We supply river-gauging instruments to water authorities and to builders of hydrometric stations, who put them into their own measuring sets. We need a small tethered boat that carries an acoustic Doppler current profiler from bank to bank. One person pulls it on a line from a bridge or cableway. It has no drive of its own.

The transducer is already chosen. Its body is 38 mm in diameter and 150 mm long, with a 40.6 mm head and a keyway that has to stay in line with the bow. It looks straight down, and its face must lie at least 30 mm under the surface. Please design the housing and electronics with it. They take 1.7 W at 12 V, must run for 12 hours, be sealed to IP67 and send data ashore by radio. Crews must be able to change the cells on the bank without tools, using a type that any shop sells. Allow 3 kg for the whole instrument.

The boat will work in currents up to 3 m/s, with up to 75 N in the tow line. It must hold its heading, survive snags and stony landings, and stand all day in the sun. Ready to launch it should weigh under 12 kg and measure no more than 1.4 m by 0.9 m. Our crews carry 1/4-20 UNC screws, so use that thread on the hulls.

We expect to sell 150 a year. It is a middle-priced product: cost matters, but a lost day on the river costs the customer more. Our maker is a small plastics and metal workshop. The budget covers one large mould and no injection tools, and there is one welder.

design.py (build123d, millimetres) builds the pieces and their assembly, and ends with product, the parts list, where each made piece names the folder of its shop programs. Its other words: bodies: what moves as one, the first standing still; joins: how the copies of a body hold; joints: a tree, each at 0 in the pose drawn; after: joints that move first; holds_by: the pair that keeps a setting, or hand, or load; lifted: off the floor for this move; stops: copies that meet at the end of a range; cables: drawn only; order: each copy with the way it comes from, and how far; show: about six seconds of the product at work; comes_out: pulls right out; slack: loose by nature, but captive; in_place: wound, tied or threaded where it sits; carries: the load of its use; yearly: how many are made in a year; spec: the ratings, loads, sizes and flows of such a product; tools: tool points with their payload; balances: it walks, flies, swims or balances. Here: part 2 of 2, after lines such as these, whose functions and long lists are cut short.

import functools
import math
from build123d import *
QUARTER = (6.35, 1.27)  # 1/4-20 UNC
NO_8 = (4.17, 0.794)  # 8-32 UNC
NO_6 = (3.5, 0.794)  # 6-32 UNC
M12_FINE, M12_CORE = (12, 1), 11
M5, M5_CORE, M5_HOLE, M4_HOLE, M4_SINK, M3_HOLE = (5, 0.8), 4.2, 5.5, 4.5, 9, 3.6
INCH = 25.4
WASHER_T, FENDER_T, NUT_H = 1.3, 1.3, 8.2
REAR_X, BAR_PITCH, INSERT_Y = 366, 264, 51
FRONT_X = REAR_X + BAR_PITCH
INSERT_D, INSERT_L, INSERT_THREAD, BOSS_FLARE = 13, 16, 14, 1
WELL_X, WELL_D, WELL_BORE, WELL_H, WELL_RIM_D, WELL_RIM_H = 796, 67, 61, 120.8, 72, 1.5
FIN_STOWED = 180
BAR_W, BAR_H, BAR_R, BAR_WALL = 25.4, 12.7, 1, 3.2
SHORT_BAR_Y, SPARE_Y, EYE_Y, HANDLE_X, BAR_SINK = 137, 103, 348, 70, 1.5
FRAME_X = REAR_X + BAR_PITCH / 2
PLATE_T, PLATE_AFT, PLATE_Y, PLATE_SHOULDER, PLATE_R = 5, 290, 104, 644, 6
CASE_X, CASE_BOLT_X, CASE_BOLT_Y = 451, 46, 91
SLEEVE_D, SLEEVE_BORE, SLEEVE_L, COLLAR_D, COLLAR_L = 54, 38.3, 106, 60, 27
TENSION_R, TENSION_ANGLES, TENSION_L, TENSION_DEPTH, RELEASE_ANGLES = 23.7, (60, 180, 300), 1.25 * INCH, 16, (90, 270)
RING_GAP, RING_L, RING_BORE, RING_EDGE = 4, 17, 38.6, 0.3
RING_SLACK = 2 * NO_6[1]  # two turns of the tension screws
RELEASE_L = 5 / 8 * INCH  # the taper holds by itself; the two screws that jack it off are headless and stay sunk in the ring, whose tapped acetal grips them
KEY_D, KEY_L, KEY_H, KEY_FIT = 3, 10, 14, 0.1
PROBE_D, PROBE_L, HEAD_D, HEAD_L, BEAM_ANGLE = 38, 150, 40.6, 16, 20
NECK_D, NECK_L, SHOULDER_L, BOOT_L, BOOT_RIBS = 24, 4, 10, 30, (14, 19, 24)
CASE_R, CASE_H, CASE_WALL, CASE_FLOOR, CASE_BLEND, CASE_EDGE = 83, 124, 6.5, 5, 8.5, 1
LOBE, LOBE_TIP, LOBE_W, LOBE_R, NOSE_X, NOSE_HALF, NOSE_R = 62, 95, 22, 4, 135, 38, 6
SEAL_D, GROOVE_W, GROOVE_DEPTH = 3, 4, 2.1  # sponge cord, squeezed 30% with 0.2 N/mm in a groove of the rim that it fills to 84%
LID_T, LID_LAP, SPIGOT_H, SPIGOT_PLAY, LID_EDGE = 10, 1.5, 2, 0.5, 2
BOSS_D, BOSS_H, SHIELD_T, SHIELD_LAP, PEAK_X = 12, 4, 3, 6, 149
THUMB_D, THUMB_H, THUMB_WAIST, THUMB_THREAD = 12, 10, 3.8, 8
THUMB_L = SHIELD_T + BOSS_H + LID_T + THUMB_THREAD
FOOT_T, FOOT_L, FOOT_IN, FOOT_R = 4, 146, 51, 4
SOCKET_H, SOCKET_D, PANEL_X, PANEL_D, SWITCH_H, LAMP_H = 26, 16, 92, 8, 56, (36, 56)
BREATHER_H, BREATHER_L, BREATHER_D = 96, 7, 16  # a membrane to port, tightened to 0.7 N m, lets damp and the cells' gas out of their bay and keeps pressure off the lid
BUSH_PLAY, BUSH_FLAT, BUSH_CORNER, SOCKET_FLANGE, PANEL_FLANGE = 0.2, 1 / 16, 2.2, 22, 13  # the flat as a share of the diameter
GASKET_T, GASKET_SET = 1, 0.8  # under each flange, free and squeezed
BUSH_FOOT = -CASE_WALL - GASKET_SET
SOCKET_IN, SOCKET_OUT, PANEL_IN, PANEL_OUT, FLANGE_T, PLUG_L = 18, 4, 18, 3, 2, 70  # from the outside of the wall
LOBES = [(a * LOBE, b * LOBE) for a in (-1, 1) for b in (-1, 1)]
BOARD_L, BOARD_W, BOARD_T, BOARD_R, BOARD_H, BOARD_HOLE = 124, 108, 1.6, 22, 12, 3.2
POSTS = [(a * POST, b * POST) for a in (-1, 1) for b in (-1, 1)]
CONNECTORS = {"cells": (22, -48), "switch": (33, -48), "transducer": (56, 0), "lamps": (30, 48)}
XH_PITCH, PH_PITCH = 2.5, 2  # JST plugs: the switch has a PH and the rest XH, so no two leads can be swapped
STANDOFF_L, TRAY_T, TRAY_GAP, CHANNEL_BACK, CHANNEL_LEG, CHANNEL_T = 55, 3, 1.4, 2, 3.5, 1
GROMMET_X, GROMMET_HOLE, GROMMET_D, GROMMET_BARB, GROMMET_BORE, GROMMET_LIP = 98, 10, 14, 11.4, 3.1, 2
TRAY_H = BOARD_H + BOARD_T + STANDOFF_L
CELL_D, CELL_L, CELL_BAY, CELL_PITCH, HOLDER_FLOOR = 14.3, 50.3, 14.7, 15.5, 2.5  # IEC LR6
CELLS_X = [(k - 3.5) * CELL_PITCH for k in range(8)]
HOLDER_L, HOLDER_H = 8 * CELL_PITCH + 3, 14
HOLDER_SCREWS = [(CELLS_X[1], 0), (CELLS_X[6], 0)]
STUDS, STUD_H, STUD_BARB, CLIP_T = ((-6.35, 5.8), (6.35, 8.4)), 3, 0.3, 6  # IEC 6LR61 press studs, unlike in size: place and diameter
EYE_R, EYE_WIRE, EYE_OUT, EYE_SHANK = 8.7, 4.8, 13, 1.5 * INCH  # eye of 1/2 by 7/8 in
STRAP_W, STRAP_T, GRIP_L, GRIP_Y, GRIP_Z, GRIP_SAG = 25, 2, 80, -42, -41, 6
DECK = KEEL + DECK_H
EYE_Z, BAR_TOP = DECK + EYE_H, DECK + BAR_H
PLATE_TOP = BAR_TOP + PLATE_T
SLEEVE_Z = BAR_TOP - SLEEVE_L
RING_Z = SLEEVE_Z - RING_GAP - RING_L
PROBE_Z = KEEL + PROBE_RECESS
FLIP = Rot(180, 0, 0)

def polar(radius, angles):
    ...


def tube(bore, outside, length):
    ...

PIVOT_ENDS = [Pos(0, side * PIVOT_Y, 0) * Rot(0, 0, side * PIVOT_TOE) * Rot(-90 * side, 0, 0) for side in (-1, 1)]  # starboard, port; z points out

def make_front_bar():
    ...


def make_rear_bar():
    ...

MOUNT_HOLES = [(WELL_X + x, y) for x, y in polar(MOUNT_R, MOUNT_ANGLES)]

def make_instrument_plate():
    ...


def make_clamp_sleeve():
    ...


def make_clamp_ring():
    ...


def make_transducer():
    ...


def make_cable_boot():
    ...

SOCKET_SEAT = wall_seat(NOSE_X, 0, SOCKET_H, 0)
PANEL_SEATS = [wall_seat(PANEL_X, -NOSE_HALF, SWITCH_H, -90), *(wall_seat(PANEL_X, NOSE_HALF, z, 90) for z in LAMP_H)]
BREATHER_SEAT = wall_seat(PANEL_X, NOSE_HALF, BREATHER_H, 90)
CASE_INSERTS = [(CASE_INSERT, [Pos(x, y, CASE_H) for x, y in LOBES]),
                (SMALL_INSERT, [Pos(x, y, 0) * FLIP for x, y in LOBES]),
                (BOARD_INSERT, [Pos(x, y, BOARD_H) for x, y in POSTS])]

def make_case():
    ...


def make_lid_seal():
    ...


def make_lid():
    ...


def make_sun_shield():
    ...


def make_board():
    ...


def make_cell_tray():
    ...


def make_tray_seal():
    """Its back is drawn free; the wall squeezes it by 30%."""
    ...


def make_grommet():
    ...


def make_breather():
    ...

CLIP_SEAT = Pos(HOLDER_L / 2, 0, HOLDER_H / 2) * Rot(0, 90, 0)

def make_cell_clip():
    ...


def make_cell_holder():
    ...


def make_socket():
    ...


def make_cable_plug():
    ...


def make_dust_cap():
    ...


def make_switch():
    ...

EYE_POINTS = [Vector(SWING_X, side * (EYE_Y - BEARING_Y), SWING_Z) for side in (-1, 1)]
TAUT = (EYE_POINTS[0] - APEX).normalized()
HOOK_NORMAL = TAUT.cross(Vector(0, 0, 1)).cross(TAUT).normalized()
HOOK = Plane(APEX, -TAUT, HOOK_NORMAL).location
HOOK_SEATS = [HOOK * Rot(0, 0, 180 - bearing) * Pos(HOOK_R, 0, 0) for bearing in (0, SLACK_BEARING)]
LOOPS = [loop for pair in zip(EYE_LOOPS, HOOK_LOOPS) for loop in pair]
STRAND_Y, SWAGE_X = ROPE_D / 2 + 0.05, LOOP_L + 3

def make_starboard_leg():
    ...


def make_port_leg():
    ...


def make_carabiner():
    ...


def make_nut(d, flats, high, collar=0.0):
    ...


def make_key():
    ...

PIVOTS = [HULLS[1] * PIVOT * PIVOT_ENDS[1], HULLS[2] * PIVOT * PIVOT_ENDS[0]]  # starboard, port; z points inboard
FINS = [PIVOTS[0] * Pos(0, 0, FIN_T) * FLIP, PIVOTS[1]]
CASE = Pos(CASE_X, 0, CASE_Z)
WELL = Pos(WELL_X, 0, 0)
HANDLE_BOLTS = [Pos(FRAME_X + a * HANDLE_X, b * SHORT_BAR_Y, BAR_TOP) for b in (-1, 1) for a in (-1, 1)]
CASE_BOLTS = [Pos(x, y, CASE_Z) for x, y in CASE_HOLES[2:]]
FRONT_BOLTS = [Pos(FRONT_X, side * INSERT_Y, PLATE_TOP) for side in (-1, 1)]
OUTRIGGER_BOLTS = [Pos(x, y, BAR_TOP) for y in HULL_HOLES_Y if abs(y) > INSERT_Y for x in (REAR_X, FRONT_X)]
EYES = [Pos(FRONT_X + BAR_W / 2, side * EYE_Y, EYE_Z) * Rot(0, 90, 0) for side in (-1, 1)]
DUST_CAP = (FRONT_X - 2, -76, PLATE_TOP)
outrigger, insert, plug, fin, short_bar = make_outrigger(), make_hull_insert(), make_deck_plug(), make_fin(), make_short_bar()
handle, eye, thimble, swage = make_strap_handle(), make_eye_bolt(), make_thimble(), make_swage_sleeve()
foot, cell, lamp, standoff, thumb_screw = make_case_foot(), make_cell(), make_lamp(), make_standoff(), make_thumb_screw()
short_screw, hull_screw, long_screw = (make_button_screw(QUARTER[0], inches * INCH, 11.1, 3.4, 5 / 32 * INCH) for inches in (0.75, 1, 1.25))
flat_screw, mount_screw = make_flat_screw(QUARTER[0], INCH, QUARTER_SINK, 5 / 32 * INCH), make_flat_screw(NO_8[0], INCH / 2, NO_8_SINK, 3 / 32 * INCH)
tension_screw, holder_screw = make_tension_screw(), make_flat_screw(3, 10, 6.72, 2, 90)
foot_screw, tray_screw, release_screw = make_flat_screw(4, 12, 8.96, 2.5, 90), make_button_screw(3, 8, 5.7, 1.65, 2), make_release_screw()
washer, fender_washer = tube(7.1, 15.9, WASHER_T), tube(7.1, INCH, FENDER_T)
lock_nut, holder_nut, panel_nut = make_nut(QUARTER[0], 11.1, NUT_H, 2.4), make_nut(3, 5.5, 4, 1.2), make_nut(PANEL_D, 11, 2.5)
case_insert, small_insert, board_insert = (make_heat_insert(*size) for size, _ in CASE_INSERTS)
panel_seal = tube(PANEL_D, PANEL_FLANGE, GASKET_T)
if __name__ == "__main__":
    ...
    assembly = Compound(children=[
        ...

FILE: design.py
        Pos(FRONT_X, 0, DECK) * make_front_bar(),  # Front bar-1
        Pos(REAR_X, 0, DECK) * make_rear_bar(),  # Rear bar-1
        *[Pos(FRAME_X, side * SHORT_BAR_Y, DECK) * Rot(0, 0, 90) * short_bar for side in (-1, 1)],  # Short bar
        Pos(0, 0, BAR_TOP) * make_instrument_plate(),  # Instrument plate-1
        *[place * washer for place in FRONT_BOLTS + OUTRIGGER_BOLTS],  # Washer
        *[place * Pos(0, 0, WASHER_T) * hull_screw for place in FRONT_BOLTS + OUTRIGGER_BOLTS],  # Hull screw
        *[Pos(REAR_X, side * INSERT_Y, PLATE_TOP) * flat_screw for side in (-1, 1)],  # Flat head screw
        *[Pos(FRAME_X, side * SHORT_BAR_Y, BAR_TOP + FENDER_T) * Rot(0, 0, 90 + 90 * side) * handle for side in (-1, 1)],  # Strap handle
        *[place * fender_washer for place in HANDLE_BOLTS],  # Fender washer
        *[place * Pos(0, 0, FENDER_T + STRAP_T) * washer for place in HANDLE_BOLTS],  # Washer
        *[place * Pos(0, 0, FENDER_T + STRAP_T + WASHER_T) * long_screw for place in HANDLE_BOLTS],  # Handle screw
        *[place * Pos(0, 0, -BAR_H) * FLIP * washer for place in HANDLE_BOLTS],  # Washer
        *[place * Pos(0, 0, -BAR_H - WASHER_T) * FLIP * lock_nut for place in HANDLE_BOLTS],  # Lock nut
        *[place * eye for place in EYES],  # Eye bolt
        *[place * Pos(0, 0, -BAR_W) * FLIP * Rot(0, 0, 30) * lock_nut for place in EYES],  # Lock nut
        Pos() * make_starboard_leg(),  # Starboard leg-1
        Pos() * make_port_leg(),  # Port leg-1
        *[place * thimble for place in LOOPS],  # Thimble
        *[place * Pos(SWAGE_X, 0, 0) * swage for place in LOOPS],  # Swage sleeve
        HOOK * make_carabiner(),  # Carabiner-1
        WELL * Pos(0, 0, SLEEVE_Z) * make_clamp_sleeve(),  # Clamp sleeve-1
        WELL * Pos(SLEEVE_D / 2 - KEY_L, 0, SLEEVE_Z + KEY_H) * Rot(0, 90, 0) * make_key(),  # Key-1
        WELL * Pos(0, 0, RING_Z) * make_clamp_ring(),  # Clamp ring-1
        *[WELL * Pos(x, y, RING_Z) * FLIP * tension_screw for x, y in polar(TENSION_R, TENSION_ANGLES)],  # Tension screw
        *[WELL * Pos(x, y, RING_Z + RING_L - RELEASE_L) * FLIP * release_screw for x, y in polar(TENSION_R, RELEASE_ANGLES)],  # Release screw
        *[Pos(x, y, PLATE_TOP) * mount_screw for x, y in MOUNT_HOLES],  # Mount screw
        WELL * Pos(0, 0, PROBE_Z) * make_transducer(),  # Transducer-1
        WELL * Pos(0, 0, PROBE_Z + PROBE_L) * make_cable_boot(),  # Cable boot-1
        CASE * make_case(),  # Case-1
        *[CASE * place * case_insert for place in CASE_INSERTS[0][1]],  # Case insert
        *[CASE * place * small_insert for place in CASE_INSERTS[1][1]],  # Small insert
        *[CASE * place * board_insert for place in CASE_INSERTS[2][1]],  # Board insert
        *[CASE * Pos(0, 0, -FOOT_T) * Rot(0, 0, turn) * foot for turn in (180, 0)],  # Case foot
        *[CASE * Pos(x, y, -FOOT_T) * FLIP * foot_screw for x, y in LOBES],  # Foot screw
        *[place * short_screw for place in CASE_BOLTS],  # Case screw
        *[place * Pos(0, 0, -FOOT_T - PLATE_T) * FLIP * lock_nut for place in CASE_BOLTS],  # Lock nut
        CASE * SOCKET_SEAT * make_socket(),  # Socket-1
        CASE * SOCKET_SEAT * make_nut(SOCKET_D, 19, 3),  # Socket nut-1
        CASE * SOCKET_SEAT * Pos(0, 0, BUSH_FOOT) * tube(SOCKET_D, SOCKET_FLANGE, GASKET_T),  # Socket seal-1
        CASE * SOCKET_SEAT * Pos(0, 0, SOCKET_OUT) * make_cable_plug(),  # Cable plug-1
        Pos(*DUST_CAP) * make_dust_cap(),  # Dust cap-1
        CASE * PANEL_SEATS[0] * make_switch(),  # Power switch-1
        CASE * PANEL_SEATS[1] * lamp,  # Power lamp-1
        CASE * PANEL_SEATS[2] * lamp,  # Link lamp-1
        *[CASE * seat * panel_nut for seat in PANEL_SEATS],  # Panel nut
        *[CASE * seat * Pos(0, 0, BUSH_FOOT) * panel_seal for seat in PANEL_SEATS],  # Panel seal
        CASE * BREATHER_SEAT * Pos(0, 0, GASKET_SET) * make_breather(),  # Breather-1
        CASE * BREATHER_SEAT * Pos(0, 0, GASKET_SET - GASKET_T) * tube(M12_FINE[0], BREATHER_D, GASKET_T),  # Breather seal-1
        CASE * Pos(0, 0, BOARD_H) * make_board(),  # Board-1
        *[CASE * Pos(x, y, BOARD_H + BOARD_T) * standoff for x, y in POSTS],  # Standoff
        CASE * Pos(0, 0, TRAY_H) * make_cell_tray(),  # Cell tray-1
        CASE * Pos(0, 0, TRAY_H) * make_tray_seal(),  # Tray seal-1
        CASE * Pos(GROMMET_X, 0, TRAY_H) * make_grommet(),  # Grommet-1
        *[CASE * Pos(x, y, TRAY_H + TRAY_T) * tray_screw for x, y in POSTS],  # Tray screw
        CASE * Pos(0, 0, TRAY_H + TRAY_T) * make_cell_holder(),  # Cell holder-1
        CASE * Pos(0, 0, TRAY_H + TRAY_T) * CLIP_SEAT * make_cell_clip(),  # Cell clip-1
        *[CASE * Pos(x, y, TRAY_H + TRAY_T + HOLDER_FLOOR) * holder_screw for x, y in HOLDER_SCREWS],  # Holder screw
        *[CASE * Pos(x, y, TRAY_H) * FLIP * holder_nut for x, y in HOLDER_SCREWS],  # Holder nut
        *[CASE * Pos(x, 0, TRAY_H + TRAY_T + HOLDER_FLOOR + CELL_D / 2) * Rot(90 * (-1) ** k, 0, 0) * Pos(0, 0, -CELL_L / 2) * cell for k, x in enumerate(CELLS_X)],  # Cell
        CASE * Pos(0, 0, CASE_H - GROOVE_DEPTH + SEAL_D / 2) * make_lid_seal(),  # Lid seal-1
        CASE * Pos(0, 0, CASE_H) * make_lid(),  # Lid-1
        CASE * Pos(0, 0, CASE_H + LID_T + BOSS_H) * make_sun_shield(),  # Sun shield-1
        *[CASE * Pos(x, y, CASE_H + LID_T + BOSS_H + SHIELD_T) * thumb_screw for x, y in LOBES],  # Thumb screw
    ])


# ---------------------------------------------------------------- product

ABOVE, BELOW, AHEAD, ASTERN, PORT, STARBOARD = (0, 0, 1), (0, 0, -1), (1, 0, 0), (-1, 0, 0), (0, 1, 0), (0, -1, 0)


def made(name, material, finish, **more):
    return {name: {"folder": name.lower().replace(" ", "_"), "material": material, "finish": finish, **more}}


def bought(name, what, material, finish, **more):
    return {name: {"bought": what, "material": material, "finish": finish, **more}}


def thread(male, size, z0, z1):
    return {"male": male, "d": size[0], "pitch": size[1], "from": [0, 0, z0], "to": [0, 0, z1]}


def stainless(name, what, *threads):
    return bought(name, what, "stainless steel 316", "stainless steel", **({"threads": list(threads)} if threads else {}))


def copies(name, *numbers):
    return [f"{name}-{n}" for n in numbers]


def put(names, way=ABOVE, travel=40):
    return {"put": [names] if isinstance(names, str) else names, "from": list(way), "travel": travel}


def at(place, x=0, y=0, z=0):
    return list((place * Pos(x, y, z)).position)


def hull_steps(hull, n):
    return [{"put": [hull]}, put(copies("Hull insert", *range(4 * n - 3, 4 * n + 1))), put(f"Pivot insert-{n}", PORT, 150), put(f"Deck plug-{n}")]


def lead(d, colour, *points):
    """A lead inside the case."""
    return {"d": d, "finish": colour + " plastic", "through": [["boat", at(CASE, *p), list(way)] for p, way in points]}


def pin(connector, half_pitches, pitch=XH_PITCH):
    x, y = CONNECTORS[connector]
    return x + half_pitches * pitch / 2, y, PLUG_H


ORANGE, ANODISED, ALLOY = "#f2480f plastic", "#e4e4e2 aluminium", "aluminium 6061-T6"
PROBE = "2 MHz four-beam Doppler transducer with thermistor and moulded cable"
ROPE, LEGS = "wire rope 3 mm 7 x 7, cut to length", ["Starboard leg-1", "Port leg-1"]
PLUG_H = BOARD_H + BOARD_T + 8
PANEL_GROUPS = (("switch", "Power switch-1", STARBOARD), ("power lamp", "Power lamp-1", PORT), ("link lamp", "Link lamp-1", PORT))
PROBE_LIFT = RING_Z - RING_SLACK - PROBE_Z - HEAD_L
TENSIONERS, SCREW_OUT = [f"tension screw {n}" for n in (1, 2, 3)], -360 * math.ceil((TENSION_L - RING_L - RING_GAP) / NO_6[1] + 1)
SCREWS_SLACK, SCREWS_SNUG = dict.fromkeys(TENSIONERS, -360 * round(RING_SLACK / NO_6[1])), dict.fromkeys(TENSIONERS, 0)
RELEASERS, RELEASE_OUT = [f"release screw {n}" for n in (1, 2)], -360 * math.ceil(RING_L / NO_6[1] + 1)
JACKS_PARKED, JACKS_TOUCH, JACKS_IN = (dict.fromkeys(RELEASERS, round(360 * travel / NO_6[1])) for travel in (0, RING_GAP, RING_GAP + RING_SLACK))
RING_OFF = {**SCREWS_SLACK, "clamp ring": -RING_SLACK}
HULL_COPIES = ("Centre hull-1", "Outrigger-1", "Outrigger-2")
RUNNERS = ["Starboard runner-1", "Port runner-1"]

product = {
    "name": "Tethered survey trimaran",
    "yearly": 150,
    "pieces": {
        **made("Centre hull", "HDPE", ORANGE),
        **made("Outrigger", "HDPE", ORANGE),
        **made("Well liner", "HDPE", "#e9e2cf plastic"),
        **made("Starboard runner", "HDPE", "#e9e2cf plastic"),
        **made("Port runner", "HDPE", "#e9e2cf plastic"),
        **made("Pivot insert", ALLOY, "#8a8c8e aluminium", threads=[{**thread(False, QUARTER, 0, 0), "from": at(end), "to": at(end, z=-INSERT_THREAD)} for end in PIVOT_ENDS]),
        **made("Fin", "acetal (POM)", "black plastic"),
        **made("Shoulder washer", "stainless steel 316", "stainless steel"),
        **made("Front bar", ALLOY, ANODISED),
        **made("Rear bar", ALLOY, ANODISED),
        **made("Short bar", ALLOY, ANODISED),
        **made("Instrument plate", ALLOY, ANODISED),
        **made("Clamp sleeve", "acetal (POM)", "white plastic"),
        **made("Clamp ring", "acetal (POM)", "white plastic"),
        **made("Case", "ABS", "#14247a paint"),  # milled and painted, which needs no tool; the shop casts no polyurethane
        **made("Lid", "acetal (POM)", "#efe9df plastic"),
        **made("Sun shield", "ASA", "#4a9cf0 plastic"),
        **made("Case foot", ALLOY, "#6fa6cf aluminium"),
        **made("Cell tray", "ASA", "#4a9cf0 plastic"),
        **made("Board", "FR4", "green plastic"),
        **stainless("Hull insert", "closed-end mould-in insert 1/4-20, knurled", thread(False, QUARTER, 0, -INSERT_THREAD)),
        **bought("Deck plug", "snap-in breather plug with ePTFE membrane, IP68, for a 10 mm hole", "rubber EPDM", "black rubber"),
        **bought("Strap handle", "kayak strap handle, 25 mm webbing with rubber grip", "webbing", "black fabric", grams=30),
        **stainless("Eye bolt", "shoulder eye bolt 1/4-20 x 1 1/2", thread(True, QUARTER, -2, -EYE_SHANK)),
        **bought("Starboard leg", ROPE, "stainless steel 316", "stainless steel", grams=30, flexible=True),
        **bought("Port leg", ROPE, "stainless steel 316", "stainless steel", grams=30, flexible=True),
        **stainless("Thimble", "thimble for 3 mm wire rope"),
        **bought("Swage sleeve", "oval swage sleeve for 3 mm wire rope, tinned", "copper", "tin"),
        **stainless("Carabiner", "screw-gate carabiner 8 x 80"),
        **stainless("Hull screw", "button head screw 1/4-20 x 1 with locking patch", thread(True, QUARTER, 0, -INCH)),
        **stainless("Handle screw", "button head screw 1/4-20 x 1 1/4", thread(True, QUARTER, 0, -1.25 * INCH)),
        **stainless("Fin screw", "button head screw 1/4-20 x 3/4 with locking patch", thread(True, QUARTER, 0, -0.75 * INCH)),
        **stainless("Case screw", "button head screw 1/4-20 x 3/4", thread(True, QUARTER, 0, -0.75 * INCH)),
        **stainless("Flat head screw", "flat head socket screw 1/4-20 x 1 with locking patch", thread(True, QUARTER, -4, -INCH)),
        **stainless("Mount screw", "flat head socket screw 8-32 x 1/2", thread(True, NO_8, -2.5, -INCH / 2)),
        **stainless("Tension screw", "socket cap screw 6-32 x 1 1/4, fully threaded", thread(True, NO_6, 0, -TENSION_L)),
        **stainless("Thumb screw", "captive knurled thumb screw M5 x 25", thread(True, M5, THUMB_THREAD - THUMB_L, -THUMB_L)),
        **stainless("Release screw", "socket set screw 6-32 x 5/8, flat point", thread(True, NO_6, 0, -RELEASE_L)),
        **stainless("Lock nut", "nylon-insert nut 1/4-20", thread(False, QUARTER, 0, NUT_H)),
        **stainless("Washer", "flat washer 1/4 x 5/8 x 0.050 in"),
        **stainless("Fender washer", "fender washer 1/4 x 1 in"),
        **bought("Disc spring", "disc spring washer EN 16983 B 20, 20 x 10.2 x 0.8", "stainless spring steel 301", "stainless steel", flexible=True),
        **stainless("Key", "knurled pin 3 x 10 for plastics"),
        **stainless("Foot screw", "countersunk socket screw M4 x 12 with locking patch", thread(True, (4, 0.7), -2.5, -12)),
        **stainless("Tray screw", "ISO7380 M3x8"),
        **stainless("Holder screw", "ISO10642 M3x10"),
        **stainless("Holder nut", "ISO10511 M3"),
        "Case insert": {"bought": "INSERT M5x10"},
        "Small insert": {"bought": "INSERT M4x8"},
        "Board insert": {"bought": "INSERT M3x5"},
        "Cell": {"bought": "CELL AA"},
        **bought("Standoff", "hexagon standoff M3 x 55, male and female", "brass C360", "nickel",
                 threads=[thread(True, (3, 0.5), 0, -6), thread(False, (3, 0.5), STANDOFF_L, STANDOFF_L - 8)]),
        **bought("Lid seal", "closed-cell silicone sponge cord 3 mm, 70 kPa at 25%, its ends bonded together", "foam", "black rubber"),
        **bought("Tray seal", "closed-cell silicone sponge U-channel for 3 mm sheet, its ends bonded together", "foam", "black rubber"),
        **bought("Grommet", "push-in grommet for a 10 mm hole in 3 mm sheet, 3 mm bore", "rubber EPDM", "black rubber"),
        **bought("Breather", "screw-in breather vent M12 x 1 with ePTFE membrane, IP68", "PA6", "black plastic", threads=[thread(True, M12_FINE, 0, -BREATHER_L)]),
        **bought("Breather seal", "flat gasket 12 x 16 x 1", "rubber EPDM", "black rubber"),
        **bought("Socket seal", "flat gasket 16 x 22 x 1", "rubber EPDM", "black rubber"),
        **bought("Panel seal", "flat gasket 8 x 13 x 1", "rubber EPDM", "black rubber"),
        **bought("Cell holder", "battery holder 8 x AA in series, 12 V, with spring contacts and press studs", "PP", "black plastic", grams=35),
        **bought("Cell clip", "press-stud battery clip with 200 mm leads and a keyed 2-pin plug", "PP", "black plastic"),
        **bought("Power switch", "latching push switch 2 A 36 V, IP67, rear-mounted, M8 bush with flat", "stainless steel 316", "white plastic", grams=6, threads=[thread(True, (PANEL_D, 0.75), PANEL_OUT, -CASE_WALL)]),
        **bought("Power lamp", "panel LED 2 V 10 mA amber, IP67, rear-mounted, M8 bush with flat", "PC", "#ffb020 plastic", grams=3, threads=[thread(True, (PANEL_D, 0.75), PANEL_OUT, -CASE_WALL)]),
        **bought("Link lamp", "panel LED 2 V 10 mA green, IP67, rear-mounted, M8 bush with flat", "PC", "#30c050 plastic", grams=3, threads=[thread(True, (PANEL_D, 0.75), PANEL_OUT, -CASE_WALL)]),
        **stainless("Panel nut", "panel nut M8 x 0.75", thread(False, (PANEL_D, 0.75), 0, 2.5)),
        **bought("Socket", "keyed 8-pin panel socket, IP68, rear-mounted, M16 bush with flat", "PA6-GF30", "black plastic", grams=14,
                 threads=[thread(True, (SOCKET_D, 1), SOCKET_OUT, -CASE_WALL), thread(True, (14, 1), SOCKET_OUT, SOCKET_OUT + 9)]),
        **stainless("Socket nut", "panel nut M16 x 1", thread(False, (SOCKET_D, 1), 0, 3)),
        **bought("Cable plug", "keyed 8-pin cable plug, IP68, with coupling nut", "PA6-GF30", "black plastic", grams=25, threads=[thread(False, (14, 1), 0, 9)]),
        **bought("Dust cap", "sealing cap for the 8-pin socket, on a lanyard", "TPU", "black plastic"),
        **bought("Transducer", PROBE, "PVC", "#1260c0 plastic", grams=290),
        **bought("Cable boot", PROBE, "TPU", "black plastic", grams=5),
    },
    "bodies": {
        "boat": [],
        "starboard fin": ["Fin-1"],
        "port fin": ["Fin-2"],
        "transducer": ["Transducer-1", "Cable boot-1"],
        "clamp ring": ["Clamp ring-1"],
        **{name: [f"Tension screw-{n}"] for n, name in enumerate(TENSIONERS, 1)},
        **{name: [f"Release screw-{n}"] for n, name in enumerate(RELEASERS, 1)},
        "starboard leg": [LEGS[0], *copies("Thimble", 1, 2), *copies("Swage sleeve", 1, 2)],
        "carabiner": ["Carabiner-1"],
        "port leg": [LEGS[1], *copies("Thimble", 3, 4), *copies("Swage sleeve", 3, 4)],
    },
    "joins": [
        *[[hull, f"Hull insert-{4 * n + k}", "press"] for n, hull in enumerate(HULL_COPIES) for k in range(1, 5)],
        *[[hull, f"Pivot insert-{n}", "overmould"] for n, hull in enumerate(HULL_COPIES, 1)],
        *[[f"Deck plug-{n}", hull, "snap"] for n, hull in enumerate(HULL_COPIES, 1)],
        ["Well liner-1", "Centre hull-1", "weld"],  # hot-gas weld at deck and bottom; the lower bead lies in a vee and is trimmed flush with the liner
        *[[runner, "Centre hull-1", "weld"] for runner in RUNNERS],  # hot-gas weld along both sides
        *[[short, long, "weld"] for short in copies("Short bar", 1, 2) for long in ("Front bar-1", "Rear bar-1")],  # TIG
        ["Key-1", "Clamp sleeve-1", "press"],
        *[[f"Swage sleeve-{k + 1}", LEGS[k // 2], "crimp"] for k in range(4)],
        *[[LEGS[k // 2], f"Thimble-{k + 1}", "tie"] for k in range(4)],
        # Heat-set, and held by the knurl
        *[[insert, "Case-1", "press"] for insert in copies("Case insert", 1, 2, 3, 4) + copies("Small insert", 1, 2, 3, 4) + copies("Board insert", 1, 2, 3, 4)],
        *[[cell, "Cell holder-1", "snap"] for cell in copies("Cell", *range(1, 9))],
        ["Cell clip-1", "Cell holder-1", "snap"],
        ["Grommet-1", "Cell tray-1", "snap"],
        ["Dust cap-1", "Instrument plate-1", "rests"],  # its lanyard keeps it aboard
    ],
    "joints": [
        # Friction alone holds a fin, so that it kicks up at a snag; it has no stop. It is lowered and stowed by hand against its spring, and its screw stays tight
        *[{"name": name, "type": "hinge", "on": "boat", "moves": name, "at": at(PIVOTS[k]), "axis": list(-Plane(FINS[k]).z_dir),
           "lifted": True, "holds_by": [f"Disc spring-{k + 1}", f"Fin-{k + 1}"]} for k, name in enumerate(("starboard fin", "port fin"))],
        # The transducer's depth is set once, ashore, with the boat turned over: the tension screws go out two turns, and the release screws in seven,
        # of which the last two jack the ring off its taper with 250 N each. They are run back before the ring is drawn up again
        *[{"name": name, "type": "screw", "on": "boat", "moves": name, "at": [WELL_X + x, y, RING_Z], "axis": [0, 0, 1], "pitch": NO_6[1], "range": [SCREW_OUT, 0], "comes_out": True}
          for name, (x, y) in zip(TENSIONERS, polar(TENSION_R, TENSION_ANGLES))],
        {"name": "clamp ring", "type": "slide", "on": "boat", "moves": "clamp ring", "at": [WELL_X, 0, RING_Z], "axis": [0, 0, 1],
         "range": [-RING_SLACK, 0], "after": SCREWS_SLACK, "holds_by": ["Tension screw-1", "Clamp ring-1"]},
        *[{"name": name, "type": "screw", "on": "clamp ring", "moves": name, "at": [WELL_X + x, y, RING_Z], "axis": [0, 0, 1], "pitch": NO_6[1],
           "range": [RELEASE_OUT, JACKS_IN[name]], "after": RING_OFF, "comes_out": True} for name, (x, y) in zip(RELEASERS, polar(TENSION_R, RELEASE_ANGLES))],
        {"name": "transducer", "type": "slide", "on": "boat", "moves": "transducer", "at": [WELL_X, 0, SLEEVE_Z], "axis": [0, 0, 1],
         "range": [-115, PROBE_LIFT], "after": RING_OFF, "comes_out": True, "lifted": True, "holds_by": ["Clamp sleeve-1", "Transducer-1"]},
        {"name": "bridle", "type": "hinge", "on": "boat", "moves": "starboard leg", "at": list(EYE_POINTS[0]), "axis": [0, -1, 0], "slack": True, "holds_by": "load"},
        {"name": "carabiner", "type": "hinge", "on": "starboard leg", "moves": "carabiner", "at": at(HOOK_SEATS[0]), "axis": list(HOOK_NORMAL), "slack": True, "holds_by": "load"},
        {"name": "port leg", "type": "hinge", "on": "carabiner", "moves": "port leg", "at": at(HOOK_SEATS[1]), "axis": list(HOOK_NORMAL), "slack": True, "holds_by": "load"},
    ],
    "stops": [{"joint": "transducer", "at": PROBE_LIFT, "between": ["Transducer-1", "Clamp ring-1"]},
              {"joint": "clamp ring", "at": 0, "between": ["Clamp ring-1", "Clamp sleeve-1"]}],
    # Rails: 12 V from the eight cells, 0.14 A (0.4 A in a burst), through the clip, a 0.5 A fuse, the power switch and a diode. Two linear regulators follow, and nothing switches:
    # 3.3 V, 0.11 A, for processor, radio and lamps; 5 V, 25 mA, for the four receivers alone.
    # Transducer: two dual drivers on 12 V and four tuned receivers on 5 V, through the screened eight-core lead, the socket and the black cable; its thermistor likewise.
    # Lamps: 3.3 V through 150 ohms; the link lamp, which the processor switches, on pins 1 and 2 of their plug, the power lamp on 3 and 4. The radio module is on the board. With no drive there is no stop circuit.
    "cables": [
        {"d": 6.5, "finish": "black rubber", "through": [
            ["boat", at(CASE * SOCKET_SEAT, z=SOCKET_OUT + PLUG_L), list(AHEAD)],
            ["boat", [724, -10, PLATE_TOP + 31], [0.88, -0.35, 0.3]],
            ["boat", [768, -52, PLATE_TOP + 100], [0.35, -0.2, 0.9]],
            ["boat", [799, -56, PLATE_TOP + 155], [0.6, 0.15, 0.75]],
            ["boat", [838, -26, PLATE_TOP + 171], [0.5, 0.75, -0.35]],
            ["boat", [838, 0, PLATE_TOP + 120], [-0.35, 0.1, -0.95]],
            ["transducer", [WELL_X, 0, PROBE_Z + PROBE_L + BOOT_L], list(BELOW)]]},
        lead(5, "grey", ((NOSE_X - SOCKET_IN, 0, SOCKET_H), ASTERN), ((76, 0, 44), ASTERN), ((*CONNECTORS["transducer"], PLUG_H), BELOW)),
        *[lead(1.5, colour, ((HOLDER_L / 2 + CLIP_T, -k, TRAY_H + TRAY_T + HOLDER_H / 2), AHEAD), ((GROMMET_X - 12, -k, TRAY_H + 19), AHEAD),
               *(((GROMMET_X, -0.76 * k, TRAY_H + z), BELOW) for z in (TRAY_T + GROMMET_LIP + 1, -GROMMET_LIP - 1)), ((76, -6 - k, 54), (-1, -0.2, -0.1)),
               ((36 + k, -18 - k, 50), (-0.7, -0.6, -0.3)), (pin("cells", k), BELOW)) for colour, k in (("red", -1), ("black", 1))],
        *[lead(1.5, "red", ((PANEL_X - k, PANEL_IN - NOSE_HALF, SWITCH_H), PORT), ((74, -16 - k, 46), (-1, -0.2, -0.2)), ((44 + k, -31 - k, 38), (-0.7, -0.6, -0.2)), (pin("switch", k, PH_PITCH), BELOW))
          for k in (-1, 1)],
        *[lead(1.3, colour, ((PANEL_X + k, NOSE_HALF - PANEL_IN, z), STARBOARD), ((76, 12 + k, 46 - 2 * pair), (-1, 0.2, 0)),
               ((48 + pair + k, 26 + pair + k, 46), (-0.8, 0.5, -0.2)), (pin("lamps", pair + k), BELOW))
          for z, pair in zip(LAMP_H, (2, -2)) for colour, k in (("yellow", -1), ("black", 1))],
        # The cap's lanyard
        {"d": 1.5, "finish": "black rubber", "through": [
            ["boat", at(CASE * SOCKET_SEAT, y=-SOCKET_D / 2, z=SOCKET_OUT - 0.5), list(STARBOARD)],
            ["boat", [603, -42, PLATE_TOP + 14], [0.4, -0.8, -0.4]],
            ["boat", [DUST_CAP[0] - 13, DUST_CAP[1], PLATE_TOP + 6], list(AHEAD)]]},
    ],
    "order": [
        {"group": "starboard outrigger", "steps": hull_steps("Outrigger-1", 2)},
        {"group": "port outrigger", "steps": hull_steps("Outrigger-2", 3)},
        {"group": "frame", "steps": [
            {"put": ["Rear bar-1"]}, put(copies("Short bar", 1, 2), AHEAD), put("Front bar-1", AHEAD),
            put(copies("Eye bolt", 1, 2), AHEAD, 60), put(copies("Lock nut", 5, 6), ASTERN),
            put(copies("Fender washer", 1, 2, 3, 4)), put(copies("Strap handle", 1, 2), travel=80), put(copies("Washer", 11, 12, 13, 14)),
            put(copies("Handle screw", 1, 2, 3, 4)), put(copies("Washer", 15, 16, 17, 18), BELOW), put(copies("Lock nut", 1, 2, 3, 4), BELOW)]},
        {"group": "clamp", "steps": [
            {"put": ["Clamp sleeve-1"]}, put("Key-1", AHEAD), put("Clamp ring-1", BELOW), put(["Transducer-1", "Cable boot-1"], BELOW, 200),
            put(copies("Tension screw", 1, 2, 3), BELOW), put(copies("Release screw", 1, 2), BELOW), put("Instrument plate-1"), put(copies("Mount screw", 1, 2, 3))]},
        {"group": "cell pack", "steps": [
            {"put": ["Cell tray-1"]}, {"put": ["Tray seal-1"], "in_place": "wound"}, put("Grommet-1"),
            put("Cell holder-1"), put(copies("Holder screw", 1, 2)), put(copies("Holder nut", 1, 2), BELOW)]},
        {"group": "lid", "steps": [{"put": ["Lid-1"]}, put("Sun shield-1"), put(copies("Thumb screw", 1, 2, 3, 4))]},
        {"group": "breather", "steps": [{"put": ["Breather-1"]}, put("Breather seal-1", STARBOARD)]},
        {"group": "socket", "steps": [{"put": ["Socket-1"]}, put("Socket seal-1", AHEAD)]},
        *[{"group": name, "steps": [{"put": [part]}, put(f"Panel seal-{n}", way)]} for n, (name, part, way) in enumerate(PANEL_GROUPS, 1)],

        {"group": "case", "steps": [
            {"put": ["Case-1"]}, put(copies("Small insert", 1, 2, 3, 4), BELOW), put(copies("Case insert", 1, 2, 3, 4)),
            put(copies("Board insert", 1, 2, 3, 4), travel=130), put(copies("Case foot", 1, 2), BELOW), put(copies("Foot screw", 1, 2, 3, 4), BELOW),
            {"put": ["@socket"], "path": [[-24, 0, 0], [0, 0, 130]]}, put("Socket nut-1", AHEAD),
            *[step for n, (name, _, way) in enumerate(PANEL_GROUPS, 1) for step in ({"put": ["@" + name], "path": [[0, -16 * way[1], 0], [0, 0, 100]]}, put(f"Panel nut-{n}", way))],
            # All four leads are plugged to the board while it lies open; the cells' lead, which carries the grommet, is clipped on at the top, after the tray
            put("Board-1", travel=130), put(copies("Standoff", 1, 2, 3, 4), travel=130), put("@cell pack", travel=80), put(copies("Tray screw", 1, 2, 3, 4), travel=80),
            {"put": ["Cell clip-1"], "path": [[10, 0, 0], [0, 0, 70]]}, put(copies("Cell", *range(1, 9)), travel=80), put("@breather", PORT), put("Lid seal-1"), put("@lid")]},
        *hull_steps("Centre hull-1", 1), put("Well liner-1", travel=130), put(RUNNERS, BELOW),
        put("@frame", travel=100), put("@clamp", travel=200), put(copies("Washer", 1, 2)), put(copies("Hull screw", 1, 2)), put(copies("Flat head screw", 1, 2)),
        # A thimble is rigid: its point is twisted open with pliers, hooked through the eye or over the carabiner, and closed again
        {"put": copies("Thimble", 1, 3), "in_place": "opened"}, put("Carabiner-1"), {"put": copies("Thimble", 2, 4), "in_place": "opened"},
        *[put(f"Swage sleeve-{n}", Plane(loop).x_dir) for n, loop in enumerate(LOOPS, 1)],
        {"put": LEGS, "in_place": "threaded"},
        put("@starboard outrigger", BELOW, 60), put("@port outrigger", BELOW, 60), put(copies("Washer", *range(3, 11))), put(copies("Hull screw", *range(3, 11))),
        *[put(f"{name}-{n}", Plane(pivot).z_dir) for n, pivot in enumerate(PIVOTS, 1) for name in ("Fin", "Disc spring", "Shoulder washer", "Fin screw")],
        put("@case", travel=60), put(copies("Case screw", 1, 2, 3, 4)), put(copies("Lock nut", 7, 8, 9, 10), BELOW),
        put("Cable plug-1", AHEAD), put("Dust cap-1"),
    ],
    "show": [
        {"move": {"starboard fin": FIN_STOWED, "port fin": FIN_STOWED, **SCREWS_SLACK, **JACKS_TOUCH}, "seconds": 1},
        {"move": {"clamp ring": -RING_SLACK, **JACKS_IN}, "seconds": 0.2},
        {"move": {"transducer": -50}, "seconds": 0.7},
        {"move": {"transducer": 0, **JACKS_PARKED}, "seconds": 0.7},
        {"move": {"starboard fin": 0, "port fin": 0, "clamp ring": 0, **SCREWS_SNUG}, "seconds": 1},
        {"light": True, "seconds": 0.3},
        {"move": {"bridle": 22}, "seconds": 0.8},
        {"move": {"bridle": 6, "starboard fin": 60}, "seconds": 0.7},
        {"move": {"bridle": 0, "starboard fin": 0}, "seconds": 0.7},
    ],
    "balances": True,  # it floats, 23 deep at the stern and 41 at the well; ashore it stands on its runners and its sterns with the fins raised
    "tools": [{"on": "Instrument plate-1", "at": [CASE_X, 0, PLATE_TOP], "payload_kg": 3}],
    "carries": [{"on": ["Instrument plate-1"], "newtons": 30}],
    # 7 kg for the boat; 2 kg for the profiler is an estimate
    "spec": {"grams": 9000, "size": [None, 810, None], "volts": 12, "watts": 1.7, "ip": 67, "run_hours": 12, "mates": [["Pivot insert-1", "1/4-20"]],
             "loads": [{"on": "Eye bolt-1", "newtons": 75, "way": list(-TAUT)}]},
}
